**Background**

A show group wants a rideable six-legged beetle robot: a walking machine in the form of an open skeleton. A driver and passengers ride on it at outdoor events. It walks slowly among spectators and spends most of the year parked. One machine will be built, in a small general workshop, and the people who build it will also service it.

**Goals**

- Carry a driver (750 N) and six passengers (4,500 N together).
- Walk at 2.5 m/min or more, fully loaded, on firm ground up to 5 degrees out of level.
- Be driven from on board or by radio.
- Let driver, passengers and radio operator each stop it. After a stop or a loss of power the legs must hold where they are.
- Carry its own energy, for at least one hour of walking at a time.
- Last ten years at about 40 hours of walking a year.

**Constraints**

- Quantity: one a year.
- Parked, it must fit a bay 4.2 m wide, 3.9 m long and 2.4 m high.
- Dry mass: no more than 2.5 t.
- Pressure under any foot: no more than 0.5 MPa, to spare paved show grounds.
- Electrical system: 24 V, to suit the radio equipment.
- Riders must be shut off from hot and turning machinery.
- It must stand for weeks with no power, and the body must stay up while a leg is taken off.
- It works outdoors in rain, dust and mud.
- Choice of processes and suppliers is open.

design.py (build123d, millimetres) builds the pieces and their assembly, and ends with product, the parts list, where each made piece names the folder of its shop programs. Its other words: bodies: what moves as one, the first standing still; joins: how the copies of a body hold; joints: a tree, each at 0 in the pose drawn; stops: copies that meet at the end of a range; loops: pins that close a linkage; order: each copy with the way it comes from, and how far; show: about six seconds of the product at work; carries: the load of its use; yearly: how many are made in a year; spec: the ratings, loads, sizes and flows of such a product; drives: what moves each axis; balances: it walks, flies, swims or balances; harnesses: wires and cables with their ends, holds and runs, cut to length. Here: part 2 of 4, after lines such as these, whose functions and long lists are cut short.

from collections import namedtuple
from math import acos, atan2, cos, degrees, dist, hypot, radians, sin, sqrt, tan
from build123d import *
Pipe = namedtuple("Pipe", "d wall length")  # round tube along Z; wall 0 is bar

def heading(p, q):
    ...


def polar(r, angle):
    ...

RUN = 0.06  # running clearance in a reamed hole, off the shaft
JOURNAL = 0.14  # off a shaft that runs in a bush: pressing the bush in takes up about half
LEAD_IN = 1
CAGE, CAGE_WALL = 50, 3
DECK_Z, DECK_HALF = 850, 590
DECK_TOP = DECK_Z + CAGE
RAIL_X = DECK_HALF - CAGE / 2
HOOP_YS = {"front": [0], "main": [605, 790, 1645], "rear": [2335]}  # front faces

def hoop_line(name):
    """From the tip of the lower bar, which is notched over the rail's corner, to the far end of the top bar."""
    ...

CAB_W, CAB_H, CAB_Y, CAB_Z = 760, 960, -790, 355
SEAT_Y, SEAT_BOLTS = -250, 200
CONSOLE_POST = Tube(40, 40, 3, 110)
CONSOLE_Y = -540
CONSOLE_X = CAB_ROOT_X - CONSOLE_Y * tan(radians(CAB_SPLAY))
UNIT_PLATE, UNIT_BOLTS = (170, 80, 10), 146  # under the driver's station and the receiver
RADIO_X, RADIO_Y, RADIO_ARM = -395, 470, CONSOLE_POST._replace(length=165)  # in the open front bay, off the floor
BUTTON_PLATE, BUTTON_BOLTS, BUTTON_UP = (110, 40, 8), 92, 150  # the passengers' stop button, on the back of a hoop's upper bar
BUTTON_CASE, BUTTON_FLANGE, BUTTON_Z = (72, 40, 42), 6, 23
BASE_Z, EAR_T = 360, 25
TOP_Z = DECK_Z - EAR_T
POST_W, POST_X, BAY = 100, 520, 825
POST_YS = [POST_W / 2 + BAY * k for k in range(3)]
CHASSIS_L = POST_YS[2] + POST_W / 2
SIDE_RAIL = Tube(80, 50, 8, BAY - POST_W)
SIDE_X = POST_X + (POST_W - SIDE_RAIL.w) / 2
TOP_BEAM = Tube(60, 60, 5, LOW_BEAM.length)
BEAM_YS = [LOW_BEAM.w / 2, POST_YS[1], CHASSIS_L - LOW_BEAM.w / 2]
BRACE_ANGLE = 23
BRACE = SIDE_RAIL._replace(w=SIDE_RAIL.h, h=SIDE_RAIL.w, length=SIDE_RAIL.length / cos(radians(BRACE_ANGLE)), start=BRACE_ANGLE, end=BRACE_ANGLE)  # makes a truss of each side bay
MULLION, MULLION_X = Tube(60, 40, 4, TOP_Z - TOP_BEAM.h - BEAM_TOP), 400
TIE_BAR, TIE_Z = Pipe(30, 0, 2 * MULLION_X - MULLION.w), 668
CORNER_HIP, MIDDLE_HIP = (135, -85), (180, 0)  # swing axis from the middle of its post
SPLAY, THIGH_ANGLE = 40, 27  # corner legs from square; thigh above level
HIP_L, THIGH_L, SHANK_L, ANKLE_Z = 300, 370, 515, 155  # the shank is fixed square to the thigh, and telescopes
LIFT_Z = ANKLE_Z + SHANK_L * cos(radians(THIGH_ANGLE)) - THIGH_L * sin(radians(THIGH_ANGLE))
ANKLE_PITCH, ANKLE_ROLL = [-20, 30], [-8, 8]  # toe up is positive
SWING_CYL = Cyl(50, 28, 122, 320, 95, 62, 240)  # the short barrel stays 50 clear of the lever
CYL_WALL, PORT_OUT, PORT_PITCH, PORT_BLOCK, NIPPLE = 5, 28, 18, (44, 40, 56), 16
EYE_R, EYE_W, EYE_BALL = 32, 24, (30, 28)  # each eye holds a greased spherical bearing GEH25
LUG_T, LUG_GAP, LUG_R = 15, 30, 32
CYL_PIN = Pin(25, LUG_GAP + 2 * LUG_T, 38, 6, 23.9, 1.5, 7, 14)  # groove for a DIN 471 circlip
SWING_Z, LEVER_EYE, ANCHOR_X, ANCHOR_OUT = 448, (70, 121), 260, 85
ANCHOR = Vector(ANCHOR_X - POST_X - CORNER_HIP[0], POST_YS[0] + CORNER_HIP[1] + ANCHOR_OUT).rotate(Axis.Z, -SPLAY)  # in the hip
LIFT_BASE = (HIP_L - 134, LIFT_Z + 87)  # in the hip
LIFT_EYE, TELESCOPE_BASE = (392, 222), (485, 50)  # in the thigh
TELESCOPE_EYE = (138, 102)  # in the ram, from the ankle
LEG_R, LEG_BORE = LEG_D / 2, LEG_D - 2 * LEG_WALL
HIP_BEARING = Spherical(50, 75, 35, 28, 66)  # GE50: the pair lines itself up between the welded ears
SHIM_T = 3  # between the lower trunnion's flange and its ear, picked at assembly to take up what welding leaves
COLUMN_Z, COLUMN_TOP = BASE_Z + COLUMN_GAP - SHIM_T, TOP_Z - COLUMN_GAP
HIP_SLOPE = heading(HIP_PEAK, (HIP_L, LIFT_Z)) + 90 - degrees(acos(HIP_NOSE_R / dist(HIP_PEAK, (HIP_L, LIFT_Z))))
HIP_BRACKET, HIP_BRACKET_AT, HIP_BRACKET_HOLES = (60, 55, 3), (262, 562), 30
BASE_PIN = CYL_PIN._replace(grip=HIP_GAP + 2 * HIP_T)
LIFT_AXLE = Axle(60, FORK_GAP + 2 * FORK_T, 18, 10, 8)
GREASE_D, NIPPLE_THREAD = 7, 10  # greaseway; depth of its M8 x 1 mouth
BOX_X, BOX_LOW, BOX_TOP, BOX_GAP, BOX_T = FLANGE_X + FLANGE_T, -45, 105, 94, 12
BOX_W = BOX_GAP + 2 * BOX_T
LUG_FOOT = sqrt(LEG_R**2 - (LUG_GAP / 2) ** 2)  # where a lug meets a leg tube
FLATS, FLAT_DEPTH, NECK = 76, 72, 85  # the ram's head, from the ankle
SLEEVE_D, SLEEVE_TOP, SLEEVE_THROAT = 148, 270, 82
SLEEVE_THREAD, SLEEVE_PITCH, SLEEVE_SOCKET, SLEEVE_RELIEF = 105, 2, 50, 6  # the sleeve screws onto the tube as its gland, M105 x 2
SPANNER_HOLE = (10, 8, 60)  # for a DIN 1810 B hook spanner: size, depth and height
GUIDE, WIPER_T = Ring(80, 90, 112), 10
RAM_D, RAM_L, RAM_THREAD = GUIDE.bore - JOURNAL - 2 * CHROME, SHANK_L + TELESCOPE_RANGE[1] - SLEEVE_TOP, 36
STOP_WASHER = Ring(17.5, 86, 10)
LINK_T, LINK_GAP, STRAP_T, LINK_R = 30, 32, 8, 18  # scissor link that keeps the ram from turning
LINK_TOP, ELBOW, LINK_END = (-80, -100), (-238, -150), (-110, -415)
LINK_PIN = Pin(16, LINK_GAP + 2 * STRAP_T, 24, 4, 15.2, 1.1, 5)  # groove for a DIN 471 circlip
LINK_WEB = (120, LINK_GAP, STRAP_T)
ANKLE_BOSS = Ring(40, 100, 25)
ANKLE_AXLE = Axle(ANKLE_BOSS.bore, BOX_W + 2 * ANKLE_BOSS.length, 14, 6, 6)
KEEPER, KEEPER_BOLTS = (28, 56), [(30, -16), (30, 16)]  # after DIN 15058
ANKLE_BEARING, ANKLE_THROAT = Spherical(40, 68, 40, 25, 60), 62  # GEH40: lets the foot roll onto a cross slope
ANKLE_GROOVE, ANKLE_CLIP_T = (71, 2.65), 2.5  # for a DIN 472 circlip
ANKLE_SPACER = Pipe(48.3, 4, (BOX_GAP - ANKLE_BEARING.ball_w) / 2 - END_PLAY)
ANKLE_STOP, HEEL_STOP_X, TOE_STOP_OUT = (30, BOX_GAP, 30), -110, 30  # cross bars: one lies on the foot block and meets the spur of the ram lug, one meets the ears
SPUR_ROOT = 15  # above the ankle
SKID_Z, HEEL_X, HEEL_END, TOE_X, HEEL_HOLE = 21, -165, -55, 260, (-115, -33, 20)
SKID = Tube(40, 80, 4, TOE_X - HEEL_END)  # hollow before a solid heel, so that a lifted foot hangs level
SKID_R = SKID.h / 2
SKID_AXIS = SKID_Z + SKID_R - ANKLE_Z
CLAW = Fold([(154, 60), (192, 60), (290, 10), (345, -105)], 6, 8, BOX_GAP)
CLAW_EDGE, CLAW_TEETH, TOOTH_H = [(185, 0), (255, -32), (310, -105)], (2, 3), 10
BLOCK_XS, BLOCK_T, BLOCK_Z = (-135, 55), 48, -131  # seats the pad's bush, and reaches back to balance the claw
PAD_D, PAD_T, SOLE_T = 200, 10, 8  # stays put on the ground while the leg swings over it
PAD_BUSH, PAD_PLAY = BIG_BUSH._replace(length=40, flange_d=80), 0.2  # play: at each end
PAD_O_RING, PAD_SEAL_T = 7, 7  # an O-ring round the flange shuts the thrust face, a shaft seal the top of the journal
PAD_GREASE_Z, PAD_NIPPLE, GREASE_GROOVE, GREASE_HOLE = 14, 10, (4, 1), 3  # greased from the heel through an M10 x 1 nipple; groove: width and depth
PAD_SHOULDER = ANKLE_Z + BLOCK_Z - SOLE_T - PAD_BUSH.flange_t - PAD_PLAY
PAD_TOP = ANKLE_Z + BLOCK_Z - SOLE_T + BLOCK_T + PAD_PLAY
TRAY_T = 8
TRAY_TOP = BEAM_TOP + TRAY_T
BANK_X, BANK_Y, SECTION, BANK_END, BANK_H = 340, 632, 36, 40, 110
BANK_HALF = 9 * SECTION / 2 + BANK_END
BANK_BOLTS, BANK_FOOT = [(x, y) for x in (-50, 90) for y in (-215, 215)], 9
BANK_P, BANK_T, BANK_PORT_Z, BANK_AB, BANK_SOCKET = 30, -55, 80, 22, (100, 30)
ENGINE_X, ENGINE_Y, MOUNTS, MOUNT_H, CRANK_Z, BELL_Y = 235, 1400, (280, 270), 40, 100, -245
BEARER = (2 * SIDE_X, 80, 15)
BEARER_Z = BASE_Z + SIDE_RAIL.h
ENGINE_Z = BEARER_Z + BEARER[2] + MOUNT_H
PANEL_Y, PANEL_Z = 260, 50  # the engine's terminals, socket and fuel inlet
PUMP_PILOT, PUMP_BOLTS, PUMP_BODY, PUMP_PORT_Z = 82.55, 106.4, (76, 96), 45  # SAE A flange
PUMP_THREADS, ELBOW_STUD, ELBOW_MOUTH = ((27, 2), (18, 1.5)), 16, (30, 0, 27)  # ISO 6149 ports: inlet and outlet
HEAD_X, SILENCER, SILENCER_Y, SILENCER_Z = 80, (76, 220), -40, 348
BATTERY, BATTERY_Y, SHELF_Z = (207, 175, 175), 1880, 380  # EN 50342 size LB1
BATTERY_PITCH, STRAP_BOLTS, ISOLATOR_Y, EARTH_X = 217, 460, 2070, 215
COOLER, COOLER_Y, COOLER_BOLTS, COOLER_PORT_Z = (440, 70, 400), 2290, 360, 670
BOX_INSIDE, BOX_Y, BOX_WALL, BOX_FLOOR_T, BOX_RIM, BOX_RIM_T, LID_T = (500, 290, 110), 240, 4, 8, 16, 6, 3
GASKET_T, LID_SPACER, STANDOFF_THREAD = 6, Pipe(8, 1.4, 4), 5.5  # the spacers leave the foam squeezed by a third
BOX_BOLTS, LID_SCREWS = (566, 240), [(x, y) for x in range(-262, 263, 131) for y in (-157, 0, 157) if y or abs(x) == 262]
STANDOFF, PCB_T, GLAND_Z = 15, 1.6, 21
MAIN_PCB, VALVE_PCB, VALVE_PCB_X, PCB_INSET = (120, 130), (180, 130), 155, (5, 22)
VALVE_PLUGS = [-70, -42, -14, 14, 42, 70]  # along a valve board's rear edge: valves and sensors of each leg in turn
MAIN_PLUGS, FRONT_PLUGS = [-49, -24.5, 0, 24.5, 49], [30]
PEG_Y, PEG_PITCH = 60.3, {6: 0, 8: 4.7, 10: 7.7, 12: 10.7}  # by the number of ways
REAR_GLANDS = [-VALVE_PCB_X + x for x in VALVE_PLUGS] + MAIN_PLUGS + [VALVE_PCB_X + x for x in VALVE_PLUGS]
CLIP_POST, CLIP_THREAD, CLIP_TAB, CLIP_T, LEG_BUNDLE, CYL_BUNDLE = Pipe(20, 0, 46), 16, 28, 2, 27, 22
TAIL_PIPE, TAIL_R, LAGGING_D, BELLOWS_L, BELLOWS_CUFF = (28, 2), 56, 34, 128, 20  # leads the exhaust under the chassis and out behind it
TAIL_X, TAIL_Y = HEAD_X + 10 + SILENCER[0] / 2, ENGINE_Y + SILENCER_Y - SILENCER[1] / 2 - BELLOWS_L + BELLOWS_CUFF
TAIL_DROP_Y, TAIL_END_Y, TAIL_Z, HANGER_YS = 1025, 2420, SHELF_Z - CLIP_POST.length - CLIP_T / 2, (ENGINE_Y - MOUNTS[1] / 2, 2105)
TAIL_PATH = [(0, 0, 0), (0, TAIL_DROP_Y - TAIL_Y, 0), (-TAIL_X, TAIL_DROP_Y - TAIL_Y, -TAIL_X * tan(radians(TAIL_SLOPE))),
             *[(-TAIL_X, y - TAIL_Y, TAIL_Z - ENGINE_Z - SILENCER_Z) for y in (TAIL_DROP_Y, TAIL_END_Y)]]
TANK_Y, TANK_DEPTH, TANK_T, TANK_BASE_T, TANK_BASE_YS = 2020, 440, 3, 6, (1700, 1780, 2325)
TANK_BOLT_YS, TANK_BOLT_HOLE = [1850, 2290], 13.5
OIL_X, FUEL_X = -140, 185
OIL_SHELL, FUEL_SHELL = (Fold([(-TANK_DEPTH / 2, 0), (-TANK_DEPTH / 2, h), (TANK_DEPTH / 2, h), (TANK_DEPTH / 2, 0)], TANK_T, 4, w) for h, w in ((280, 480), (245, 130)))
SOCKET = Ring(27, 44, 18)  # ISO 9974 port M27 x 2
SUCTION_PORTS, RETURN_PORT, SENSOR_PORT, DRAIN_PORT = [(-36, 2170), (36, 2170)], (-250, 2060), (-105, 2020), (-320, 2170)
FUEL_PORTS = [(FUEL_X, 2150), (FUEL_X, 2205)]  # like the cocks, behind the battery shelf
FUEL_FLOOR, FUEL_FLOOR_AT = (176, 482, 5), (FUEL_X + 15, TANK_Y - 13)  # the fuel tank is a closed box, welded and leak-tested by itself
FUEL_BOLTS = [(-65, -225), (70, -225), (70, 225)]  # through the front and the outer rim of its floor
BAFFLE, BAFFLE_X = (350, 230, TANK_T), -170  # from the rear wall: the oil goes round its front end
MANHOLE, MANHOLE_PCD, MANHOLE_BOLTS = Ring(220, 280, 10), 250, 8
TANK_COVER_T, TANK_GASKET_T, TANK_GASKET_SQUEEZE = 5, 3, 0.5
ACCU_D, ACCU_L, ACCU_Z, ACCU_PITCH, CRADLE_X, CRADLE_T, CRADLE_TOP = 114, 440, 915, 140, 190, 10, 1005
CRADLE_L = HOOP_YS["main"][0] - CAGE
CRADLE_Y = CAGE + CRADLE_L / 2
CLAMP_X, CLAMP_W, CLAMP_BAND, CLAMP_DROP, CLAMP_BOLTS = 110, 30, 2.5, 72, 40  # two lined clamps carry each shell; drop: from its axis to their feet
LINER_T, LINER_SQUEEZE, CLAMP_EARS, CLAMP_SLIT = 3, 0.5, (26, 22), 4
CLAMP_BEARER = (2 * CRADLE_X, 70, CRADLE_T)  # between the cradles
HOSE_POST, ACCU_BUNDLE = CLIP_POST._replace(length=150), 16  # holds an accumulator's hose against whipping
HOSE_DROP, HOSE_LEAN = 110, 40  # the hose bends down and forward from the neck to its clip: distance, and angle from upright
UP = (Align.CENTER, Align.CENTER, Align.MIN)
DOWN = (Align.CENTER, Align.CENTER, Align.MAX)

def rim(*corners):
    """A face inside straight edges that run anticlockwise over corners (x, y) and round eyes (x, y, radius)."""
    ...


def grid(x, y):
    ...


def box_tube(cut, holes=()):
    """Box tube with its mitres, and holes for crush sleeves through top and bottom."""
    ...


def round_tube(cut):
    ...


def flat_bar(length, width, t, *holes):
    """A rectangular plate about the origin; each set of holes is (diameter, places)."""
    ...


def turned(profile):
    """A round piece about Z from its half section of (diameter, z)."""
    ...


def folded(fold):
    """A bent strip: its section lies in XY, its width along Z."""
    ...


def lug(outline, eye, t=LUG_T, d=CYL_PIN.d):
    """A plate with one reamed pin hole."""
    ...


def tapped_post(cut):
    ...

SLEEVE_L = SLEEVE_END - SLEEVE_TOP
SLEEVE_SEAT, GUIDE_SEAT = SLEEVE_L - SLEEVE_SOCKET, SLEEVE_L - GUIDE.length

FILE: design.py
SLEEVE_PROFILE = [(GUIDE.d, 1), (GUIDE.d + 2, 0), (SLEEVE_D - 4, 0), (SLEEVE_D, 2), (SLEEVE_D, SLEEVE_L - 6), (SLEEVE_D - 12, SLEEVE_L),
                  (SLEEVE_THREAD, SLEEVE_L), (SLEEVE_THREAD, SLEEVE_SEAT + SLEEVE_RELIEF), (SLEEVE_THREAD + 1, SLEEVE_SEAT + SLEEVE_RELIEF), (SLEEVE_THREAD + 1, SLEEVE_SEAT),
                  (GUIDE.d + 2, SLEEVE_SEAT), (GUIDE.d, SLEEVE_SEAT - 1), (GUIDE.d, GUIDE_SEAT), (SLEEVE_THROAT, GUIDE_SEAT), (SLEEVE_THROAT, WIPER_T), (GUIDE.d, WIPER_T)]


def make_sleeve():
    blank, (d, depth, z) = turned(SLEEVE_PROFILE), SPANNER_HOLE
    with BuildPart() as sleeve:
        add(blank)
        with Locations(Pos(-SLEEVE_D / 2, 0, z) * Rot(0, -90, 0)):
            Hole(d / 2, depth)
    return sleeve.part


EAR_SLOPE = heading((LUG_FOOT, 0), TELESCOPE_EYE) - 90 + degrees(acos(LUG_R / dist((LUG_FOOT, 0), TELESCOPE_EYE)))  # of its lower edge


def make_ram_ear():
    """Rooted along the whole head of the ram, it reaches out under the sleeve to the cylinder."""
    top, clear = NECK - 2, SLEEVE_D / 2 + 3
    return lug(rim((LUG_FOOT, 0), (*TELESCOPE_EYE, LUG_R), (clear + 8, top + 8), (clear, top + 2), (clear - 8, top), (LUG_FOOT, top)), TELESCOPE_EYE)


def make_stop_washer():
    return round_tube(Pipe(STOP_WASHER.d, (STOP_WASHER.d - STOP_WASHER.bore) / 2, STOP_WASHER.length))


def make_link_lug():
    root = -sqrt(LEG_R**2 - (LINK_GAP / 2) ** 2)
    return lug(rim((root, LINK_TOP[1] + 30), (*LINK_TOP, LINK_R), (root, LINK_TOP[1] - 30)), LINK_TOP, STRAP_T, LINK_PIN.d)


def make_ram_lug():
    """Carries the scissor's pin; its spur lands flat on the heel stop."""
    top, stop_top = NECK - SHANK_L - 2, BLOCK_Z + BLOCK_T + ANKLE_STOP[2]
    spur = [Vector(HEEL_STOP_X + k * ANKLE_STOP[0] / 2, stop_top).rotate(Axis.Z, ANKLE_PITCH[0] - THIGH_ANGLE) for k in (-1, 1)]
    outline = rim((-LEG_R, SPUR_ROOT - SHANK_L), (-LEG_R, top), (-80, top), (*LINK_END, LINK_R), *[(p.X, p.Y - SHANK_L) for p in spur])
    return lug(outline, LINK_END, LINK_T, LINK_PIN.d)


def link(length, t, outline):
    with BuildPart() as bar:
        extrude(outline, t)
        with Locations((0, 0), (length, 0)):
            Hole(LINK_PIN.d / 2)
    return bar.part


def make_upper_link():
    length = dist(LINK_TOP, ELBOW)
    return link(length, LINK_T, rim((0, 0, 22), (length, 0, LINK_R), (45, 48)))


def make_lower_link():
    length = dist(ELBOW, LINK_END)
    return link(length, STRAP_T, rim((0, 0, LINK_R), (length, 0, LINK_R)))


def make_link_web():
    return flat_bar(*LINK_WEB)


# ================================================================ foot
def toothed(p, q, count):
    """The corners of a row of teeth from p up to q."""
    step, out = (Vector(q) - Vector(p)) / count, polar(TOOTH_H, heading(p, q) - 90)
    return [(v.X, v.Y) for k in range(count) for v in (Vector(p) + step * k, Vector(p) + step * (k + 0.5) + out)]


def make_foot_side():
    teeth = [corner for p, q, count in zip(CLAW_EDGE, CLAW_EDGE[1:], CLAW_TEETH) for corner in toothed(p, q, count)]
    outline = rim((HEEL_X, BLOCK_Z), (90, BLOCK_Z), (120, -15), *teeth, CLAW_EDGE[-1], *CLAW.path[:0:-1], (60, CLAW.path[0][1]), (0, 0, 56), (-90, 0), (HEEL_X, -60))
    with BuildPart() as side:
        extrude(outline, BOX_T)
        Hole(ANKLE_AXLE.d / 2 + 1)  # clears the pin wherever the bosses are bored
    return side.part


def make_ankle_boss():
    with BuildPart() as boss:
        Cylinder(ANKLE_BOSS.d / 2, ANKLE_BOSS.length, align=UP)
        Hole(ANKLE_BOSS.bore / 2)
        with Locations(*[(-x, y) for x, y in KEEPER_BOLTS]):
            Hole(8 / 2)  # M8
    return boss.part


def make_ankle_spacer():
    return round_tube(ANKLE_SPACER)


def make_skid():
    return box_tube(SKID)


def make_skid_heel():
    outline = rim((HEEL_X, SKID_AXIS, SKID_R), (HEEL_END, SKID_AXIS - SKID_R), (HEEL_END, SKID_AXIS + SKID_R), (HEEL_X + 50, 0, 32))
    with BuildPart() as heel:
        extrude(outline, SKID.w)
        with Locations(HEEL_HOLE[:2]):
            Hole(HEEL_HOLE[2] / 2)
    return heel.part


def make_skid_toe():
    with BuildPart() as toe:
        Cylinder(SKID_R, SKID.w, align=UP)
        split(bisect_by=Plane.YZ)
    return toe.part


def make_sole():
    return round_tube(Pipe(PAD_D, 0, SOLE_T))


def make_foot_block():
    with BuildPart() as block:
        with Locations((sum(BLOCK_XS) / 2, 0)):
            Box(BLOCK_XS[1] - BLOCK_XS[0], BOX_GAP, BLOCK_T, align=UP)
        Hole(PAD_BUSH.d / 2)
        with Locations(Pos(BLOCK_XS[0], 0, PAD_GREASE_Z) * Rot(0, -90, 0)):
            Hole((PAD_NIPPLE - 1) / 2, -BLOCK_XS[0])
            Hole(PAD_NIPPLE / 2, NIPPLE_THREAD)
    return block.part


PAD_STUB = PAD_BUSH.bore - JOURNAL
PAD_PROFILE = [(0, 0), (PAD_D, 0), (PAD_D, PAD_T - 1), (PAD_D - 2, PAD_T), (PAD_BUSH.flange_d, PAD_T), (PAD_BUSH.flange_d - 2, PAD_SHOULDER),
               (PAD_STUB, PAD_SHOULDER), (PAD_STUB, PAD_TOP - LEAD_IN), (PAD_STUB - 2 * LEAD_IN, PAD_TOP), (0, PAD_TOP)]


def make_foot_pad():
    blank = turned(PAD_PROFILE)
    with BuildPart() as pad:
        add(blank)
        with Locations((0, 0, PAD_TOP)):
            Hole(16 / 2, RAM_THREAD)  # M16
    return pad.part


def make_claw():
    return folded(CLAW)


def make_ankle_stop():
    return flat_bar(*ANKLE_STOP)


# ================================================================ tanks and accumulator cradles
TANK_PORTS = [*SUCTION_PORTS, RETURN_PORT, SENSOR_PORT, *FUEL_PORTS, DRAIN_PORT]
TANK_HOLE = 30
TANK_BOLTS = [(s * RAIL_X, y) for s in (-1, 1) for y in TANK_BOLT_YS]


def make_tank_base():
    """The floor of the oil tank; a lip in front reaches the passengers' floor."""
    (lip, front, back), inner, outer = TANK_BASE_YS, DECK_HALF - CAGE, DECK_HALF - 3
    half = [(inner, lip), (inner, front), (outer, front), (outer, back)]
    with BuildPart() as base:
        with BuildSketch() as outline:
            Polygon(*half, *[(-x, y) for x, y in reversed(half)], align=None)
            fillet(outline.vertices(), 10)
            SlotCenterPoint((Vector(FUEL_PORTS[0]) + FUEL_PORTS[1]) / 2, FUEL_PORTS[1], SOCKET.d + 18, mode=Mode.SUBTRACT)
        extrude(amount=TANK_BASE_T)
        with Locations(*TANK_BOLTS):
            Hole(TANK_BOLT_HOLE / 2)
        with Locations(*[(s * COOLER_BOLTS / 2, COOLER_Y) for s in (-1, 1)]):
            Hole(9 / 2)
        with Locations(*[p for p in TANK_PORTS if p not in FUEL_PORTS]):
            Hole(TANK_HOLE / 2)
        with Locations(FUEL_FLOOR_AT), Locations(*FUEL_BOLTS):
            Hole(8 / 2)  # M8
    return base.part


def make_fuel_tank_floor():
    return flat_bar(*FUEL_FLOOR, (9, FUEL_BOLTS), (TANK_HOLE, [Vector(p) - FUEL_FLOOR_AT for p in FUEL_PORTS]))


def tank_shell(fold, opening):
    strip = folded(fold)
    with BuildPart() as shell:
        add(strip)
        with Locations(Pos(0, fold.path[1][1], fold.width / 2) * Rot(-90, 0, 0)):
            Hole(opening / 2, fold.t)
    return shell.part


def tank_end(fold):
    with BuildPart() as end:
        with BuildSketch() as outline:
            Rectangle(TANK_DEPTH - 2 * fold.t, fold.path[1][1] - fold.t, align=(Align.CENTER, Align.MIN))
            fillet(outline.vertices().group_by(Axis.Y)[-1], fold.radius)
        extrude(amount=fold.t)
    return end.part


def make_oil_tank_shell():
    return tank_shell(OIL_SHELL, MANHOLE.bore)


def make_oil_tank_end():
    return tank_end(OIL_SHELL)


def make_tank_baffle():
    return flat_bar(*BAFFLE)


MANHOLE_SCREWS = [polar(MANHOLE_PCD / 2, 360 * k / MANHOLE_BOLTS) for k in range(MANHOLE_BOLTS)]


def manhole_plate(t, opening, hole_d):
    with BuildPart() as plate:
        Cylinder(MANHOLE.d / 2, t, align=UP)
        Hole(opening / 2)
        with Locations(*MANHOLE_SCREWS):
            Hole(hole_d / 2)
    return plate.part


def make_tank_ring():
    return manhole_plate(MANHOLE.length, MANHOLE.bore, 8)  # M8


def make_tank_gasket():
    return manhole_plate(TANK_GASKET_T, MANHOLE.bore, 9)


def make_tank_cover():
    return manhole_plate(TANK_COVER_T, TANK_HOLE, 9)


def make_fuel_tank_shell():
    return tank_shell(FUEL_SHELL, TANK_HOLE)


def make_fuel_tank_end():
    return tank_end(FUEL_SHELL)


SOCKET_PROFILE = [(SOCKET.bore, 0), (SOCKET.d, 0), (SOCKET.d, SOCKET.length - 1), (SOCKET.d - 2, SOCKET.length), (SOCKET.bore, SOCKET.length)]


def make_tank_boss():
    return turned(SOCKET_PROFILE)


def make_cradle():
    half, neck, belly = CRADLE_L / 2, ACCU_PITCH / 2, DECK_Z - 25
    outline = rim((-half, DECK_Z), (-ACCU_PITCH, belly), (ACCU_PITCH, belly), (half, DECK_Z), (half, DECK_TOP), (neck + 75, DECK_TOP),
                  (neck, CRADLE_TOP - 45, 45), (neck - 65, DECK_TOP), (-half, DECK_TOP))
    with BuildPart() as cradle:
        extrude(outline, CRADLE_T)
        with Locations((ACCU_PITCH / 2, ACCU_Z)):
            Hole(46 / 2)  # clear round the neck of one accumulator, whose nut holds it endwise
        with Locations((-ACCU_PITCH / 2, ACCU_Z)):
            Hole(ACCU_D / 2 + 5)  # clear round the shell of the other
    return cradle.part


def make_clamp_bearer():
    return flat_bar(*CLAMP_BEARER, (10, grid(2 * CLAMP_X, CLAMP_BOLTS)))


def make_hose_post():
    return tapped_post(HOSE_POST)


# ================================================================ control box
BOX_OUTSIDE = (BOX_INSIDE[0] + 2 * BOX_WALL, BOX_INSIDE[1] + 2 * BOX_WALL)


def pcb_holes(size):
    holes = grid(size[0] - 2 * PCB_INSET[0], size[1] - 2 * PCB_INSET[1])
    return holes + [(0, y) for _, y in holes[:2]]


PCB_POSTS = [(at + x, y) for at, size in ((0, MAIN_PCB), (-VALVE_PCB_X, VALVE_PCB), (VALVE_PCB_X, VALVE_PCB)) for x, y in pcb_holes(size)]


def make_box_floor():
    blank = flat_bar(BOX_BOLTS[0] + 30, BOX_OUTSIDE[1] + 12, BOX_FLOOR_T, (9, grid(*BOX_BOLTS)))
    with BuildPart() as floor:
        add(blank)
        with Locations(*[(x, y, BOX_FLOOR_T) for x, y in PCB_POSTS]):
            Hole(3 / 2, STANDOFF_THREAD)  # M3, blind
    return floor.part


def make_box_front():
    return flat_bar(BOX_OUTSIDE[0], BOX_INSIDE[2], BOX_WALL, (16, [(x, GLAND_Z - BOX_INSIDE[2] / 2) for x in FRONT_PLUGS]))  # M16 x 1.5


def make_box_back():
    return flat_bar(BOX_OUTSIDE[0], BOX_INSIDE[2], BOX_WALL, (16, [(x, GLAND_Z - BOX_INSIDE[2] / 2) for x in REAR_GLANDS]))  # M16 x 1.5


def make_box_side():
    return flat_bar(BOX_INSIDE[1], BOX_INSIDE[2], BOX_WALL)


def lid_plate(t, hole_d, opening):
    with BuildPart() as plate:
        with BuildSketch():
            RectangleRounded(BOX_OUTSIDE[0] + 2 * BOX_RIM, BOX_OUTSIDE[1] + 2 * BOX_RIM, 8)
            if opening:
                Rectangle(*BOX_INSIDE[:2], mode=Mode.SUBTRACT)
        extrude(amount=t)
        with Locations(*LID_SCREWS):
            Hole(hole_d / 2)
    return plate.part


def make_box_rim():
    return lid_plate(BOX_RIM_T, 5, True)  # M5


def make_box_gasket():
    return lid_plate(GASKET_T, LID_SPACER.d, True)


def make_box_lid():
    return lid_plate(LID_T, 5.5, False)


def peg_holes(xs, ways, y):
    """For the locating pegs of Micro-Fit headers."""
    return [(x + dx, y) for x, n in zip(xs, ways) for dx in {-PEG_PITCH[n] / 2, PEG_PITCH[n] / 2}]


def make_main_board():
    pegs = peg_holes([MAIN_PLUGS[0], *MAIN_PLUGS[2:]], (10, 6, 8, 10), PEG_Y) + peg_holes(FRONT_PLUGS, [12], -PEG_Y)
    return flat_bar(*MAIN_PCB, PCB_T, (3.2, pcb_holes(MAIN_PCB)), (3, pegs))


def make_valve_board():
    return flat_bar(*VALVE_PCB, PCB_T, (3.2, pcb_holes(VALVE_PCB)), (3, peg_holes(VALVE_PLUGS, (8, 10) * 3, PEG_Y)))


# ================================================================ standard parts
HEXAGONS = {8: (13, 5.3), 10: (16, 6.4), 12: (18, 7.5), 16: (24, 10)}  # ISO 4017: across flats, head


def hex_bolt(d, length):
    flats, head = HEXAGONS[d]
    with BuildPart() as bolt:
        with BuildSketch():
            RegularPolygon(flats / 2, 6, major_radius=False)
        extrude(amount=head)
        Cylinder(d / 2, length, align=DOWN)
    return bolt.part


def socket_screw(d, length, head_d, top_d, head, key):
    with BuildPart() as screw:
        with BuildSketch(Plane.XZ):
            Polygon((0, -length), (d / 2, -length), (d / 2, 0), (head_d / 2, 0), (top_d / 2, head), (0, head), align=None)
        revolve(axis=Axis.Z)
        with BuildSketch(Plane.XY.offset(head)):
            RegularPolygon(key / 2, 6, major_radius=False)
        extrude(amount=-head / 2, mode=Mode.SUBTRACT)
    return screw.part


def hex_nut(d, flats, height):
    with BuildPart() as nut:
        with BuildSketch():
            RegularPolygon(flats / 2, 6, major_radius=False)
            Circle(d / 2, mode=Mode.SUBTRACT)
        extrude(amount=height)
    return nut.part


def circlip(pin, t):
    with BuildPart() as clip:
        with BuildSketch():
            Circle(pin.groove_d / 2 + 3)
            Circle(pin.groove_d / 2, mode=Mode.SUBTRACT)
            Rectangle(pin.d, 1, align=(Align.MIN, Align.CENTER), mode=Mode.SUBTRACT)
        extrude(amount=t)
    return clip.part


def make_ankle_circlip():
    with BuildPart() as clip:
        with BuildSketch():
            Circle(ANKLE_GROOVE[0] / 2)
            Circle(ANKLE_THROAT / 2, mode=Mode.SUBTRACT)
            Rectangle(ANKLE_GROOVE[0], 14, align=(Align.MIN, Align.CENTER), mode=Mode.SUBTRACT)
        extrude(amount=ANKLE_CLIP_T)
    return clip.part


def make_pad_o_ring():
    with BuildPart() as seal:
        Torus((PAD_BUSH.flange_d - 1 + PAD_O_RING) / 2, PAD_O_RING / 2)
    return seal.part


def make_pad_seal():
    """Its lip faces outward: it keeps dirt out and lets spent grease pass."""
    seat, lip = PAD_BUSH.d + 0.3, PAD_STUB - 0.4
    return turned([(lip + 2, 0), (seat, 0), (seat, PAD_SEAL_T), (lip + 2, PAD_SEAL_T), (lip, PAD_SEAL_T - 2)])


def bearing_ring(size):
    with BuildPart() as outer:
        Cylinder(size.d / 2, size.ring_w)
        Sphere(size.ball_d / 2 + RUN, mode=Mode.SUBTRACT)
    return outer.part


def bearing_ball(size):
    with BuildPart() as inner:
        Sphere(size.ball_d / 2)
        Cylinder(size.d / 2, size.ball_w, mode=Mode.INTERSECT)
        Hole(size.bore / 2)
    return inner.part


def threaded_fitting(d, length, flats, hex_h, nose_d, nose_l, bore=0):
    """Thread toward -Z, a hexagon on z = 0, and a round nose above it."""
    with BuildPart() as fitting:
        with BuildSketch():
            RegularPolygon(flats / 2, 6, major_radius=False)
        extrude(amount=hex_h)
        Cylinder(d / 2, length, align=DOWN)
        with Locations((0, 0, hex_h)):
            Cylinder(nose_d / 2, nose_l, align=UP)
        if bore:
            Hole(bore / 2)
    return fitting.part


def make_tank_cock():
    body = threaded_fitting(27, 16, 32, 20, 24, 10)
    with BuildPart() as cock:
        add(body)
        with Locations(Pos(0, 0, 10) * Rot(90, 0, 0)):  # stem and lever
            Cylinder(4, 26, align=UP)
        with Locations((0, -26, 4)):
            Box(12, 3, 60, align=UP)
    return cock.part


def make_oil_sensor():
    head = threaded_fitting(27, 18, 32, 10, 22, 20)
    with BuildPart() as sensor:
        add(head)
        Cylinder(6, 230, align=DOWN)
        with Locations((0, 0, -195)):  # float, just under the working level
            Cylinder(11, 25, align=DOWN)
    return sensor.part


def make_terminal_boot():
    """Grips the tip of an M8 stud; the lead leaves toward +X."""
    with BuildPart() as boot:
        Cylinder(13, 21, align=UP)
        fillet(boot.edges().sort_by(Axis.Z)[-1], 5)
        Cylinder(11, 11, align=UP, mode=Mode.SUBTRACT)
        Cylinder(7.7 / 2, 17, align=UP, mode=Mode.SUBTRACT)
        Box(14, 13, 11, align=(Align.MIN, Align.CENTER, Align.MIN), mode=Mode.SUBTRACT)
    return boot.part


def make_standoff():
    with BuildPart() as post:
        with BuildSketch():
            RegularPolygon(5.5 / 2, 6, major_radius=False)
        extrude(amount=STANDOFF)
        Cylinder(3 / 2, 4.5, align=DOWN)
        with Locations((0, 0, STANDOFF)):
            Hole(3 / 2, 8)
    return post.part


def hose_clip(bore, band=3):
    """DIN 3016 clip: the bundle runs along X, the screw stands beside it."""
    with BuildPart() as clip:
        with BuildSketch(Plane.YZ):
            Circle(bore / 2 + band)
            Rectangle(CLIP_TAB + 10, CLIP_T, align=(Align.MIN, Align.CENTER))
            Circle(bore / 2, mode=Mode.SUBTRACT)
        extrude(amount=10, both=True)
        with Locations((0, CLIP_TAB)):
            Hole(8.4 / 2)
    return clip.part


# ================================================================ hydraulic cylinders: base eye at the origin, rod along +X, pins along Z
CAP_START, PISTON_L, ROD_NECK, PROBE_D, PROBE_THREAD = 40, 32, 48, 8, 8  # the cap houses the sensor's head


def cylinder_ports(cyl):
    """The two hose nipples and the sensor socket between them, each with Z pointing out."""
    r = cyl.bore / 2 + CYL_WALL
    face = Pos(cyl.port_x + PORT_BLOCK[0] / 2, 0, r + PORT_BLOCK[1]) if cyl is SWING_CYL else Pos(cyl.port_x, 0, r + PORT_OUT) * Rot(0, -90, 0)
    return [face * Pos(0, k * PORT_PITCH, 0) for k in (-1, 1, 0)]


def barrel(cyl):
    r, gland, end = cyl.bore / 2 + CYL_WALL, cyl.cap + PISTON_L + cyl.stroke, cyl.length
    with BuildPart() as body:
        with BuildSketch():
            Polygon((CAP_START, 0), (cyl.cap, 0), (cyl.cap, cyl.bore / 2), (gland, cyl.bore / 2), (gland, cyl.rod / 2),
                    (end, cyl.rod / 2), (end, r - 4), (end - 4, r), (CAP_START + 20, r), (CAP_START, 20), align=None)
        revolve(axis=Axis.X)
        Cylinder(EYE_R, EYE_W)
        Cylinder(EYE_BALL[0] / 2, EYE_BALL[1])
        Box(CAP_START + 1, 32, EYE_W, align=(Align.MIN, Align.CENTER, Align.CENTER))
        Hole(CYL_PIN.d / 2)
        with Locations(Pos(cyl.cap, 0, 0) * Rot(0, 90, 0)):  # seat of the stroke sensor
            Hole(PROBE_D / 2, PROBE_THREAD + 2)
        with Locations((cyl.port_x, 0, r - 3)):  # block of the two load-holding valves
            Box(PORT_BLOCK[0], PORT_BLOCK[2], PORT_BLOCK[1] + 3, align=(Align.MIN, Align.CENTER, Align.MIN))
        with Locations(Pos(cyl.port_x + PORT_BLOCK[0], 0, r + PORT_OUT) * Rot(0, 90, 0)):  # grease nipple, piped to the base eye
            Cylinder(3.5, 9, align=UP)
        with Locations(Pos(cyl.cap, *polar(r + 3, 50)) * Rot(0, 90, 0)):  # feed pipes to both ends
            Cylinder(5, max(gland, cyl.port_x + 10) - cyl.cap, align=UP)
        with Locations(*cylinder_ports(cyl)[:2]):
            Cylinder(7, NIPPLE, align=UP)
        with Locations(cylinder_ports(cyl)[2]):
            Cylinder(4, 8, align=UP)
    return body.part


def piston_rod(cyl):
    """The eye is at the origin, the piston toward -X."""
    back, r = cyl.cap - cyl.closed, (cyl.rod - RUN) / 2
    with BuildPart() as rod:
        with BuildSketch():
            Polygon((back, PROBE_D / 2 + 1), (back + cyl.stroke + 25, PROBE_D / 2 + 1), (back + cyl.stroke + 25, 0), (-20, 0), (-20, EYE_W / 2 - 0.5), (4 - ROD_NECK, EYE_W / 2 - 0.5),
                    (-ROD_NECK, r), (back + PISTON_L, r), (back + PISTON_L, (cyl.bore - RUN) / 2), (back, (cyl.bore - RUN) / 2), align=None)
        revolve(axis=Axis.X)
        Cylinder(EYE_R, EYE_W)
        Cylinder(EYE_BALL[0] / 2, EYE_BALL[1])
        with Locations(Rot(0, 90, 0)):  # grease nipple
            Cylinder(3.5, EYE_R + 9, align=UP)
        Hole(CYL_PIN.d / 2)
    return rod.part


def stroke_probe(cyl):
    with BuildPart() as probe:
        with BuildSketch(Plane.YZ.offset(cyl.cap - PROBE_THREAD)):
            Circle(PROBE_D / 2)
        extrude(amount=PROBE_THREAD + cyl.stroke + 20)
    return probe.part


# ================================================================ bought units
def make_engine():
    """Two-cylinder diesel; the origin lies between its feet, the flywheel toward -Y."""
    with BuildPart() as engine:
        with BuildSketch(Plane.XZ):  # crankcase, block and head
            Polygon((-100, 0), (100, 0), (100, 140), (70, 190), (70, 290), (80, 290), (80, 360), (-80, 360), (-80, 290), (-70, 290), (-70, 190), (-100, 140), align=None)
        extrude(amount=130, both=True)
        with BuildSketch(Plane.XY.offset(360)):  # rocker cover
            RectangleRounded(110, 230, 25)
        extrude(amount=50, taper=10)
        with BuildSketch():  # sump
            RectangleRounded(180, 170, 25)
        extrude(amount=-85)
        with Locations(Pos(0, -130, CRANK_Z) * Rot(90, 0, 0)):  # flywheel housing with coupling
            Cone(125, 110, -BELL_Y - 130, align=UP)
        with Locations(Pos(125, -110, 150) * Rot(-90, 0, 0)):  # starter
            Cylinder(40, 150, align=UP)
        with Locations(Pos(115, 20, 255) * Rot(-90, 0, 0)):  # alternator
            Cylinder(52, 90, align=UP)
        with Locations((-115, 20, 170)):  # injection pump and stop solenoid
            Box(70, 120, 90)
        with BuildSketch(Plane.XZ.offset(-130)):  # guard over the belt and its pulleys
            SlotCenterPoint((0, (CRANK_Z + 230) / 2), (0, CRANK_Z), 124)
            SlotCenterPoint((55, 240), (110, 250), 90)
        extrude(amount=-40)
        with Locations((0, 130, PANEL_Z)):  # radiator bracket with the terminals
            Box(200, PANEL_Y - 130, 50, align=(Align.CENTER, Align.MIN, Align.CENTER))
        with Locations(*[Pos(x, PANEL_Y, PANEL_Z) * Rot(-90, 0, 0) for x in ENGINE_STUDS]):
            Cylinder(4, 16, align=UP)
        with GridLocations(1, MOUNTS[1], 1, 2):  # feet
            Box(MOUNTS[0] + 50, 50, 8, align=UP)
        with Locations(*[(x, y, 8) for x, y in grid(*MOUNTS)]):
            Hole(11 / 2, 8)
        with Locations(Pos(0, BELL_Y, CRANK_Z) * Rot(90, 0, 0)):
            Hole(PUMP_PILOT / 2, 8)
            with GridLocations(PUMP_BOLTS, 1, 2, 1):
                Hole(10 / 2, 20)  # M10
    return engine.part


ENGINE_STUDS, ENGINE_SOCKET = (-75, -35, 75, 52), 20  # plus, minus, fuel inlet and return; control socket


def make_radiator():
    with BuildPart() as radiator:
        with Locations((0, 225, PANEL_Z + 25)):
            Box(320, 50, 295, align=UP)
        fillet(radiator.edges().filter_by(Axis.Y), 12)
        with Locations(Pos(0, 170, 230) * Rot(-90, 0, 0)):  # fan shroud
            Cylinder(130, 30, align=UP)
        with Locations(*[(0, 250, z) for z in range(115, 340, 24)]):
            Box(280, 8, 12, mode=Mode.SUBTRACT)
    return radiator.part

def canister(d, length):
    """Air cleaner or silencer: a drum along Y whose flange bears on the head at x = 0, with a stub on its front end."""
    with BuildPart() as can:
        with Locations(Pos(d / 2 + 10, 0, 0) * Rot(90, 0, 0)):
            Cylinder(d / 2, length)
        fillet(can.edges().filter_by(GeomType.CIRCLE), 8)
        Box(20, 60, 40, align=(Align.MIN, Align.CENTER, Align.CENTER))
        with Locations(Pos(d / 2 + 10, -length / 2, 0) * Rot(90, 0, 0)):
            Cylinder(TAIL_PIPE[0] / 2, BELLOWS_CUFF, align=UP)
            Cylinder(TAIL_PIPE[0] / 2 - TAIL_PIPE[1], BELLOWS_CUFF, align=UP, mode=Mode.SUBTRACT)
    return can.part


def bent_pipe(corners, d, bore):
    with BuildPart() as pipe:
        with BuildLine() as path:
            FilletPolyline(*corners, radius=TAIL_R)
        with BuildSketch(Plane.XZ.offset(-corners[0][1])):
            Circle(d / 2)
            Circle(bore / 2, mode=Mode.SUBTRACT)
        sweep(path=path.wire())
    return pipe.part


def make_tail_pipe():
    d, wall = TAIL_PIPE
    return bent_pipe(TAIL_PATH, d, d - 2 * wall)


def make_pipe_lagging():
    x, y, z = TAIL_PATH[-1]
    return bent_pipe([(0, -BELLOWS_CUFF - 5, 0), *TAIL_PATH[1:-1], (x, y - 30, z)], LAGGING_D, TAIL_PIPE[0])


CUFF_EARS, CUFF_SLIT = (22, 14, 14), (2, 16)
CUFF_SCREWS = [Pos(-CUFF_EARS[0] / 2, TAIL_PIPE[0] / 2 + 7, z) * Rot(0, -90, 0) for z in (CUFF_EARS[2] / 2, BELLOWS_L - CUFF_EARS[2] / 2)]


def make_exhaust_bellows():
    """Along Z; each cuff is slit, and a screw through its ears draws it shut."""
    with BuildPart() as bellows:
        Cylinder(TAIL_PIPE[0] / 2 + 2, BELLOWS_L, align=UP)
        with Locations(*[(0, 0, z) for z in range(BELLOWS_CUFF + 9, BELLOWS_L - BELLOWS_CUFF, 10)]):
            Cylinder(20, 6)
        with Locations(*[(0, TAIL_PIPE[0] / 2 + 6, place.position.Z) for place in CUFF_SCREWS]):
            Box(*CUFF_EARS)
        Hole(TAIL_PIPE[0] / 2)
        with Locations((0, TAIL_PIPE[0], 0), (0, TAIL_PIPE[0], BELLOWS_L)):
            Box(CUFF_SLIT[0], 2 * TAIL_PIPE[0], 2 * CUFF_SLIT[1], mode=Mode.SUBTRACT)
        with Locations(*CUFF_SCREWS):
            Hole(6.6 / 2, CUFF_EARS[0] / 2)
            Hole(6 / 2, CUFF_EARS[0])  # M6
    return bellows.part


def make_engine_mount():
    with BuildPart() as mount:
        Cylinder(25, MOUNT_H, align=UP)
        Cylinder(10 / 2, 14, align=DOWN)
        with Locations((0, 0, MOUNT_H)):
            Hole(10 / 2, 20)
    return mount.part


PUMP_PORTS = [Pos(0, k * PUMP_BODY[1] / 2, PUMP_PORT_Z) * Rot(-k * 90, 0, 0) for k in (-1, 1)]


def make_pump():
    with BuildPart() as pump:
        with BuildSketch():
            SlotOverall(PUMP_BOLTS + 30, 60)
            Circle(50)
        extrude(amount=10)
        Cylinder((PUMP_PILOT - RUN) / 2, 6, align=DOWN)
        with BuildSketch(Plane.XY.offset(10)):
            RectangleRounded(*PUMP_BODY, 20)
        extrude(amount=85)
        for place, (d, _) in zip(PUMP_PORTS, PUMP_THREADS):
            with Locations(place):
                Hole(d / 2, ELBOW_STUD + 4)
        with GridLocations(PUMP_BOLTS, 1, 2, 1):
            Hole(11 / 2)
    return pump.part


def port_elbow(d):
    """An adjustable elbow: its stud points to -Z, and its nut locks it with the mouth (+X) any way round."""
    stem = threaded_fitting(d, ELBOW_STUD, d + 5, 8, d + 3, ELBOW_MOUTH[2] + d / 2 - 6)
    with BuildPart() as elbow:
        add(stem)
        with Locations(Pos(ELBOW_MOUTH) * Rot(0, 90, 0)):
            Cylinder(d / 2, ELBOW_MOUTH[0], align=DOWN)
    return elbow.part


def valve_bank(inlet):
    """Nine sections between the inlet section, at +Y or -Y, and the end plate with the accumulator's port; the coils' sockets face +X."""
    with BuildPart() as bank:
        with Locations((18, 0, 0)):
            Box(172, 2 * BANK_HALF + 54, BANK_FOOT, align=UP)
        with GridLocations(1, SECTION, 1, 9):
            Box(90, SECTION - 1, BANK_H, align=UP)
            with Locations(Pos(0, 0, 75) * Rot(0, 90, 0)):  # a coil at each end of the spool
                Cylinder(16, 186)
            with Locations((-BANK_AB, 0, BANK_H), (BANK_AB, 0, BANK_H)):
                Cylinder(7, NIPPLE, align=UP)
        Box(80, 2 * BANK_HALF, BANK_H - 5, align=UP)
        with GridLocations(1, 2 * BANK_HALF - BANK_END, 1, 2):
            Box(150, BANK_END, BANK_H, align=UP)
        with Locations((45, 0, 8)):  # wiring gallery
            Box(BANK_SOCKET[0] - 45, 8 * SECTION, 44, align=(Align.MIN, Align.CENTER, Align.MIN))
        with Locations(Pos(0, inlet * (BANK_HALF - BANK_END / 2), BANK_PORT_Z) * Rot(0, 90, 0)):  # charging and dump valve of the inlet section
            Cylinder(13, BANK_SOCKET[0], align=UP)
        with Locations(*BANK_BOLTS):
            Hole(9 / 2)
        with Locations(*[Pos(BANK_P, k * BANK_HALF, BANK_PORT_Z) * Rot(-k * 90, 0, 0) for k in (-1, 1)]):
            Hole(22 / 2, FILTER_THREAD + 4)  # ISO 9974 port M22 x 1.5
    return bank.part


FILTER_HEAD, FILTER_BOWL_Y, FILTER_INLET_Y, FILTER_THREAD = (70, 151, 56), 118, 24, 14


def make_pressure_filter():
    """The bowl hangs behind the middle beam, and unscrews downward."""
    with BuildPart() as body:
        Box(*FILTER_HEAD, align=(Align.CENTER, Align.MIN, Align.CENTER))
        with Locations((0, FILTER_BOWL_Y, 0)):
            Cylinder(32, 110, align=DOWN)
        fillet(body.edges().sort_by(Axis.Z)[0], 12)
        with Locations(Rot(90, 0, 0)):
            Cylinder(22 / 2, FILTER_THREAD, align=UP)
    return body.part


ACCU_NECK = 50


def make_accumulator():
    with BuildPart() as shell:
        Cylinder(ACCU_D / 2, ACCU_L, align=DOWN)
        fillet(shell.edges().filter_by(GeomType.CIRCLE), 26)
        Cylinder(42 / 2, ACCU_NECK, align=UP)  # M42 x 2
        with Locations((0, 0, -ACCU_L)):  # gas valve
            Cylinder(12, 20, align=DOWN)
    return shell.part


LINER = Pipe(ACCU_D + 2 * (LINER_T - LINER_SQUEEZE), LINER_T, CLAMP_W)
CLAMP_SCREW = Pos(0, CLAMP_EARS[0] / 2, CLAMP_DROP) * Rot(-90, 0, 0)
CLAMP_FEET = [Pos(0, k * CLAMP_BOLTS / 2, -CLAMP_DROP) * Rot(180, 0, 0) for k in (-1, 1)]


def make_accumulator_clamp():
    """A band about X on a foot; a screw through its ears draws it shut on the liner."""
    with BuildPart() as clamp:
        with BuildSketch(Plane.YZ):
            Circle(LINER.d / 2 + CLAMP_BAND)
            Rectangle(CLAMP_BEARER[1], CLAMP_DROP, align=(Align.CENTER, Align.MAX))
            Rectangle(CLAMP_EARS[0], LINER.d / 2 + CLAMP_EARS[1], align=(Align.CENTER, Align.MIN))
            Circle(LINER.d / 2, mode=Mode.SUBTRACT)
            Rectangle(CLAMP_SLIT, LINER.d, align=(Align.CENTER, Align.MIN), mode=Mode.SUBTRACT)
        extrude(amount=CLAMP_W / 2, both=True)
        with Locations(CLAMP_SCREW):
            Hole(9 / 2, CLAMP_EARS[0] / 2)
            Hole(8 / 2, CLAMP_EARS[0])  # M8
        with Locations(*CLAMP_FEET):
            Hole(8 / 2, 12)  # M8
    return clamp.part


def make_oil_cooler():
    with BuildPart() as cooler:
        Box(*COOLER, align=DOWN)
        with Locations(*[(0, -COOLER[1] / 2, -z) for z in (*range(30, 180, 24), *range(280, 380, 24))]):
            Box(COOLER[0] - 110, 8, 12, mode=Mode.SUBTRACT)
        with Locations(Pos(0, COOLER[1] / 2, -230) * Rot(-90, 0, 0)):  # guarded fan
            Cylinder(165, 45, align=UP)
        with GridLocations(COOLER_BOLTS, 1, 2, 1):
            Hole(8 / 2, 16)
    return cooler.part


BATTERY_POLES = [(-75, 55), (75, 55)]  # plus, minus


def make_battery():
    with BuildPart() as battery:
        Box(*BATTERY, align=UP)
        fillet(battery.edges().filter_by(Axis.Z), 8)
        with Locations(*[(x, y, BATTERY[2]) for x, y in BATTERY_POLES]):
            Cylinder(4, 16, align=UP)
    return battery.part


def unit_case(height):
    """A die-cast case on a flange that fits the unit plate."""
    with BuildPart() as case:
        Box(UNIT_PLATE[0], UNIT_PLATE[1], UNIT_FLANGE, align=UP)
        Box(UNIT_BOLTS - 26, UNIT_PLATE[1], height, align=UP)
        chamfer(case.edges().group_by(Axis.Z)[-1], 4)
        with GridLocations(UNIT_BOLTS, 1, 2, 1):
            Hole(9 / 2)
    return case.part


UNIT_H, UNIT_FLANGE = 60, 8
ISOLATOR_STUDS = [(x, -22) for x in (-45, -15, 15, 45)] + [(x, 22) for x in (-45, -15, 15, 45)]


def make_isolator():
    case = unit_case(UNIT_H)
    with BuildPart() as unit:
        add(case)
        with Locations(*[(x, y, UNIT_H) for x, y in ISOLATOR_STUDS]):
            Cylinder(4, 16, align=UP)
        with Locations(Pos(0, UNIT_PLATE[1] / 2, UNIT_H / 2) * Rot(-90, 0, 0)):  # handle
            Cylinder(20, 10, align=UP)
            Box(50, 12, 30, align=UP)
    return unit.part


def make_driver_station():
    case = unit_case(UNIT_H)
    with BuildPart() as unit:
        add(case)
        with Locations((-30, 0, UNIT_H)):  # joystick
            Cone(22, 7, 30, align=UP)
            Cylinder(6, 70, align=UP)
        with Locations((-30, 0, UNIT_H + 75)):
            Sphere(16)
        with Locations((30, 14, UNIT_H)):  # stop button
            Cone(10, 19, 26, align=UP)
        with Locations((30, -22, UNIT_H)):  # key switch
            Cylinder(10, 8, align=UP)
            Box(18, 3, 26, align=UP)
        with Locations((2, -24, UNIT_H), (-2, 26, UNIT_H)):  # warning lamp and buzzer
            Cylinder(8, 6, align=UP)
    return unit.part


def make_radio_receiver():
    case = unit_case(UNIT_H)
    with BuildPart() as unit:
        add(case)
        with Locations((-30, 0, UNIT_H)):  # stub aerial
            Cone(7, 4, 50, align=UP)
    return unit.part


def make_stop_button():
    with BuildPart() as unit:
        Box(*BUTTON_PLATE[:2], BUTTON_FLANGE, align=UP)
        Box(*BUTTON_CASE, align=UP)
        chamfer(unit.edges().group_by(Axis.Z)[-1], 3)
        with Locations(Pos(0, BUTTON_CASE[1] / 2, BUTTON_Z) * Rot(-90, 0, 0)):  # mushroom head, toward the riders
            Cone(10, 19, 26, align=UP)
        with GridLocations(BUTTON_BOLTS, 1, 2, 1):
            Hole(5.5 / 2)
    return unit.part


def make_seat():
    with BuildPart() as seat:
        with BuildSketch(Plane.YZ) as side:
            Polygon((-170, 0), (160, 0), (175, 205), (125, 205), (105, 55), (-170, 65), align=None)
            fillet(side.vertices(), 20)
        extrude(amount=170, both=True)
        with Locations((0, 50, 20)):  # lap belt and its buckle
            Box(346, 48, 42, align=UP)
            Box(70, 56, 54, align=UP)
        with Locations(*[Pos(0, k * SEAT_BOLTS / 2, 0) * Rot(180, 0, 0) for k in (-1, 1)]):
            Hole(12 / 2, 24)  # M12
    return seat.part


# ================================================================ places
X, Y, Z = Vector(1, 0, 0), Vector(0, 1, 0), Vector(0, 0, 1)
SIDES = (-1, 1)
UPRIGHT = Rot(90, 0, 0)  # stands a plate in the XZ plane
FLIP = Rot(180, 0, 0)


def frame(origin, x=X, z=Z):
    return Location(Plane(origin, x_dir=x, z_dir=z))


def point(place, *at):
    return (place * Pos(*at)).position


def way(place, *toward):
    return point(place, *toward) - place.position


def pair(gap, t):
    """Two upright plates, one on each side of the leg's plane."""
    return [Pos(0, gap / 2 + t, 0) * UPRIGHT, Pos(0, -gap / 2, 0) * UPRIGHT]


def middle(t):
    return Pos(0, t / 2, 0) * UPRIGHT


def aimed(p, q):
    """In the leg's plane: at p, with X toward q."""
    return Pos(p[0], 0, p[1]) * Rot(0, -heading(p, q), 0)


class Leg:
    """The frames of one leg. X points outward; hand is the side of the swing lever and the keepers."""

    def __init__(self, side, row):
        self.side, self.row, self.k = side, row, row + 3 * (side > 0)
        self.name = ("front", "middle", "rear")[row] + (" left" if side > 0 else " right")
        self.end = -1 if row == 2 else 1
        self.hand = -side * self.end
        self.post = frame((side * POST_X, POST_YS[row], 0), side * X, side * self.end * Z)
        self.axis = point(self.post, *(MIDDLE_HIP if row == 1 else CORNER_HIP))
        out = polar(1, (row - 1) * SPLAY)
        self.hip = frame(self.axis, (side * out[0], out[1], 0))
        self.thigh = self.hip * Pos(HIP_L, 0, LIFT_Z) * Rot(0, -THIGH_ANGLE, 0)
        self.shank = self.thigh * Pos(THIGH_L, 0, 0)
        self.ram = self.shank * Pos(0, 0, -SHANK_L)
        self.foot = self.ram * Rot(0, THIGH_ANGLE, 0)
        self.pad = self.foot * Pos(0, 0, SOLE_T - ANKLE_Z)
        self.lever = self.hip * frame(SWING_Z * Z, X, self.hand * Z)
        self.anchor = frame(point(self.lever, *ANCHOR), side * X, side * (1 if row == 0 else -1) * Z)
        from_hoop = Y if row else -Y
        self.trunnions = [frame(self.axis + DECK_Z * Z, from_hoop, -Z), frame(self.axis + (BASE_Z - EAR_T - SHIM_T) * Z, from_hoop)]
        self.near = way(self.hip, 0, self.hand, 0)
        eyes = {
            "swing": (self.anchor.position, point(self.lever, *LEVER_EYE), Z),
            "lift": (self.across(self.hip, LIFT_BASE).position, self.across(self.thigh, LIFT_EYE).position, -self.near),
            "telescope": (self.across(self.thigh, TELESCOPE_BASE).position, self.across(self.ram, TELESCOPE_EYE).position, -self.near),
        }
        self.barrel = {axis: frame(base, eye - base, z) for axis, (base, eye, z) in eyes.items()}
        self.rod = {axis: frame(eye, eye - base, z) for axis, (base, eye, z) in eyes.items()}
        self.pins = [place * Pos(0, 0, -CYL_PIN.grip / 2) for place in (
            self.barrel["swing"] * (Pos() if row == 1 else FLIP), self.rod["swing"] * FLIP, self.rod["lift"], self.barrel["telescope"], self.rod["telescope"])]
        self.base_pin = self.barrel["lift"] * Pos(0, 0, -BASE_PIN.grip / 2)
        self.link_pins = [self.across(self.shank, p) * FLIP * Pos(0, 0, -LINK_PIN.grip / 2) for p in (LINK_TOP, ELBOW, LINK_END)]
        self.lift_pin = self.across(self.thigh)
        self.ankle_pin = self.across(self.foot) * Rot(0, 0, 180)
        self.ankle = self.ram * FLIP * UPRIGHT  # Z toward the open side of the bearing's seat
        self.keeper = self.ankle_pin * Pos(0, 0, ANKLE_AXLE.grip / 2)
        self.bracket = self.across(self.hip * Pos(HIP_BRACKET_AT[0], 0, HIP_BRACKET_AT[1]) * Rot(0, -HIP_SLOPE, 0)) * Pos(0, 0, BASE_PIN.grip / 2)
        self.disc = self.lift_pin * Pos(0, 0, LIFT_AXLE.grip / 2)
        self.clips = [place * frame((x, -self.hand * (half + CLIP_OUT), z), self.hand * X, -self.hand * Y)
                      for place, half, (x, z) in ((self.hip, BASE_PIN.grip / 2, HIP_CLIP), (self.thigh, BOX_W / 2, THIGH_CLIP))]

    def across(self, place, at=(0, 0)):
        """On a pin's axis, with Z toward the keeper's side."""
        return place * frame((at[0], 0, at[1]), X, self.hand * Y)

    def all(self, piece, count):
        """This leg's copies of a piece that each leg has count of."""
        return [f"{piece}-{self.k * count + i + 1}" for i in range(count)]

    def one(self, piece):
        return f"{piece}-{self.k + 1}"


CLIP_OUT = CLIP_POST.length + CLIP_T / 2
HIP_CLIP, THIGH_CLIP, RAIL_CLIP_Y, BEAM_CLIP_XS, SWING_CLIP_Z, SWING_TIE_Y = (65, 545), (205, 30), 420, (455, 390, 325), 625, 560
LEGS = [Leg(side, row) for side in SIDES for row in range(3)]
CORNERS = [leg for leg in LEGS if leg.row != 1]


def hung_clip(x, y, z, along):
    """A clip under a rail, with its post at x, y."""
    return frame((x, y, z - CLIP_OUT), along, -Z) * Pos(0, -CLIP_TAB, 0)


def chassis_clips(s):
    rail, beam = TOP_Z - SIDE_RAIL.h, TOP_Z - TOP_BEAM.h
    return {
        "front": hung_clip(s * SIDE_X, RAIL_CLIP_Y, rail, (1, -s * 0.6, 0)),
        "middle": hung_clip(s * BEAM_CLIP_XS[0], BEAM_YS[1], beam, s * Y),
        "rear": hung_clip(s * SIDE_X, CHASSIS_L - RAIL_CLIP_Y, rail, (-1, -s * 0.6, 0)),
        "passing": hung_clip(s * BEAM_CLIP_XS[1], BEAM_YS[1], beam, s * Y),
        "passing swing": hung_clip(s * BEAM_CLIP_XS[2], BEAM_YS[1], beam, s * Y),
        "front swing": frame((s * (MULLION_X - MULLION.w / 2 - CLIP_OUT), BEAM_YS[0], SWING_CLIP_Z), s * Y, -s * X),
        "rear swing": frame((s * (POST_X - POST_W / 2 - CLIP_OUT), BEAM_YS[2], SWING_CLIP_Z), -s * Y, -s * X),
    }


LOOM_CLIPS = [frame((0, y, z + CLIP_OUT), Y) for y, z in ((BEAM_YS[1] - 20, TRAY_TOP), (ENGINE_Y + MOUNTS[1] / 2, BEARER_Z + BEARER[2]))]
LEG_CLIPS = [leg.clips[0] for leg in LEGS] + [chassis_clips(s)[name] for s in SIDES for name in ("front", "middle", "rear", "passing")] + LOOM_CLIPS
CYL_CLIPS = [leg.clips[1] for leg in LEGS] + [chassis_clips(s)[name] for s in SIDES for name in ("front swing", "rear swing", "passing swing")]
EXHAUST_CLIPS = [frame((s * ENGINE_X, y, TAIL_Z), -s * Y, -Z) for y in HANGER_YS[::-1] for s in SIDES]  # under the battery shelf, then under the front bearer
CLIP_TABS = [place * Pos(0, CLIP_TAB, -CLIP_T / 2) for place in LEG_CLIPS + CYL_CLIPS + EXHAUST_CLIPS]


def hoop_places(name, k):
    line = hoop_line(name)
    return [Pos(0, y + CAGE / 2, 0) * Rot(0, 0, turn) * aimed(line[k], line[k + 1]) * UPRIGHT for y in HOOP_YS[name] for turn in ((0,) if k == 3 else (180, 0))]


def crosswise(cut, y, underside):
    return Pos(-cut.length / 2, y, underside + cut.h / 2)


def standing(x, y, z):
    return frame((x, y, z), Z, Y)


def tank(x, fold, floor):
    return frame((x - fold.width / 2, TANK_Y, floor), Y, X)


DECK_BAR_YS = [y + CAGE / 2 for ys in HOOP_YS.values() for y in ys]
BRACES = [frame((s * SIDE_X, POST_YS[1] + e * BAY / 2, (BASE_Z + TOP_Z) / 2), -e * Y) * Rot(0, -BRACE_ANGLE, 0) * Pos(-BRACE.length / 2, 0, 0) * UPRIGHT for s in SIDES for e in (-1, 1)]
TIE = frame((0, BEAM_YS[0], TIE_Z), Y, X)
COLUMN_ENDS = [Pos(0, 0, COLUMN_TOP) * FLIP, Pos(0, 0, COLUMN_Z)]
HIP_BEARINGS = [place * Pos(0, 0, HIP_BEARING.ring_w / 2) for place in COLUMN_ENDS]
ANKLE_STOPS = [Rot(0, THIGH_ANGLE, 0) * Pos(HEEL_STOP_X, 0, BLOCK_Z + BLOCK_T),
               Rot(0, ANKLE_PITCH[1], 0) * Pos(LUG_FOOT, 0, 0) * Rot(0, -EAR_SLOPE, 0) * Pos(TOE_STOP_OUT, 0, 0) * FLIP]
STANDS = [Pos(leg.post.position) for leg in CORNERS]
LUG_LEVELS = [Pos(0, 0, LUG_GAP / 2), Pos(0, 0, -LUG_GAP / 2 - LUG_T)]
TANK_FLOOR = DECK_TOP + TANK_BASE_T
TANKS = [(OIL_X, OIL_SHELL, TANK_FLOOR), (FUEL_X, FUEL_SHELL, TANK_FLOOR + FUEL_FLOOR[2])]
OIL_TANK, FUEL_TANK = (tank(*sizes) for sizes in TANKS)
FUEL_BASE = Pos(*FUEL_FLOOR_AT, TANK_FLOOR)
OIL_TOP, FUEL_TOP = (Pos(x, TANK_Y, floor + fold.path[1][1]) for x, fold, floor in TANKS)
TANK_COVER = OIL_TOP * Pos(0, 0, MANHOLE.length + TANK_GASKET_T - TANK_GASKET_SQUEEZE)
BOSSES = [*[Pos(*p, TANK_FLOOR if p in FUEL_PORTS else DECK_TOP) * FLIP for p in TANK_PORTS], *[Pos(*p, TANK_FLOOR) for p in TANK_PORTS[:3]], FUEL_TOP, TANK_COVER * Pos(0, 0, TANK_COVER_T)]
TANK_MOUTHS = [place * Pos(0, 0, SOCKET.length) for place in BOSSES]
ACCUMULATORS = [frame((s * CRADLE_X, CRADLE_Y + s * ACCU_PITCH / 2, ACCU_Z), Y, s * X) for s in SIDES]
CLAMPS = [frame((k * CLAMP_X, place.position.Y, ACCU_Z), s * X) for s, place in zip(SIDES, ACCUMULATORS) for k in SIDES]
HOSE_WAY = Z.rotate(Axis.X, -HOSE_LEAN)
ACCU_CLIPS = [frame(point(place, 0, 0, CRADLE_T + HOSE_POST.length + CLIP_T / 2) - HOSE_DROP * HOSE_WAY, s * HOSE_WAY, s * X) for s, place in zip(SIDES, ACCUMULATORS)]
ACCU_TABS = [place * Pos(0, CLIP_TAB, -CLIP_T / 2) for place in ACCU_CLIPS]
ENGINES = [Pos(s * ENGINE_X, ENGINE_Y, ENGINE_Z) for s in SIDES]
PUMPS = [place * frame((0, BELL_Y, CRANK_Z), X, -Y) for place in ENGINES]  # both the same way up, inlet below
SUCTION_ELBOWS, PRESSURE_ELBOWS = ([pump * place * Rot(0, 0, turn) for pump, turn in zip(PUMPS, (0, 180))] for place in PUMP_PORTS)
TAIL_PIPES = [Pos(s * ENGINE_X + TAIL_X, TAIL_Y, ENGINE_Z + SILENCER_Z) for s in SIDES]
BELLOWS = [place * Pos(0, BELLOWS_L - BELLOWS_CUFF, 0) * UPRIGHT for place in TAIL_PIPES]
BANKS = [frame((s * BANK_X, BANK_Y, TRAY_TOP), -s * X) for s in SIDES]
BANK_NAMES = ["Valve bank-1", "Left valve bank-1"]  # stacked in opposite order, so that both inlets face the pumps
FILTERS = [Pos(s * (BANK_X - BANK_P), BANK_Y + BANK_HALF, TRAY_TOP + BANK_PORT_Z) for s in SIDES]
SHELF_TOP = SHELF_Z + TRAY_T
BATTERIES = [Pos(s * BATTERY_PITCH / 2, BATTERY_Y, SHELF_TOP) for s in SIDES]
STATION = Pos(CONSOLE_X, CONSOLE_Y, CAB_Z + CAGE + CONSOLE_POST.length + UNIT_PLATE[2]) * Rot(0, 0, 90)
RADIO = Pos(RADIO_X, RADIO_Y, DECK_TOP + UNIT_PLATE[2])
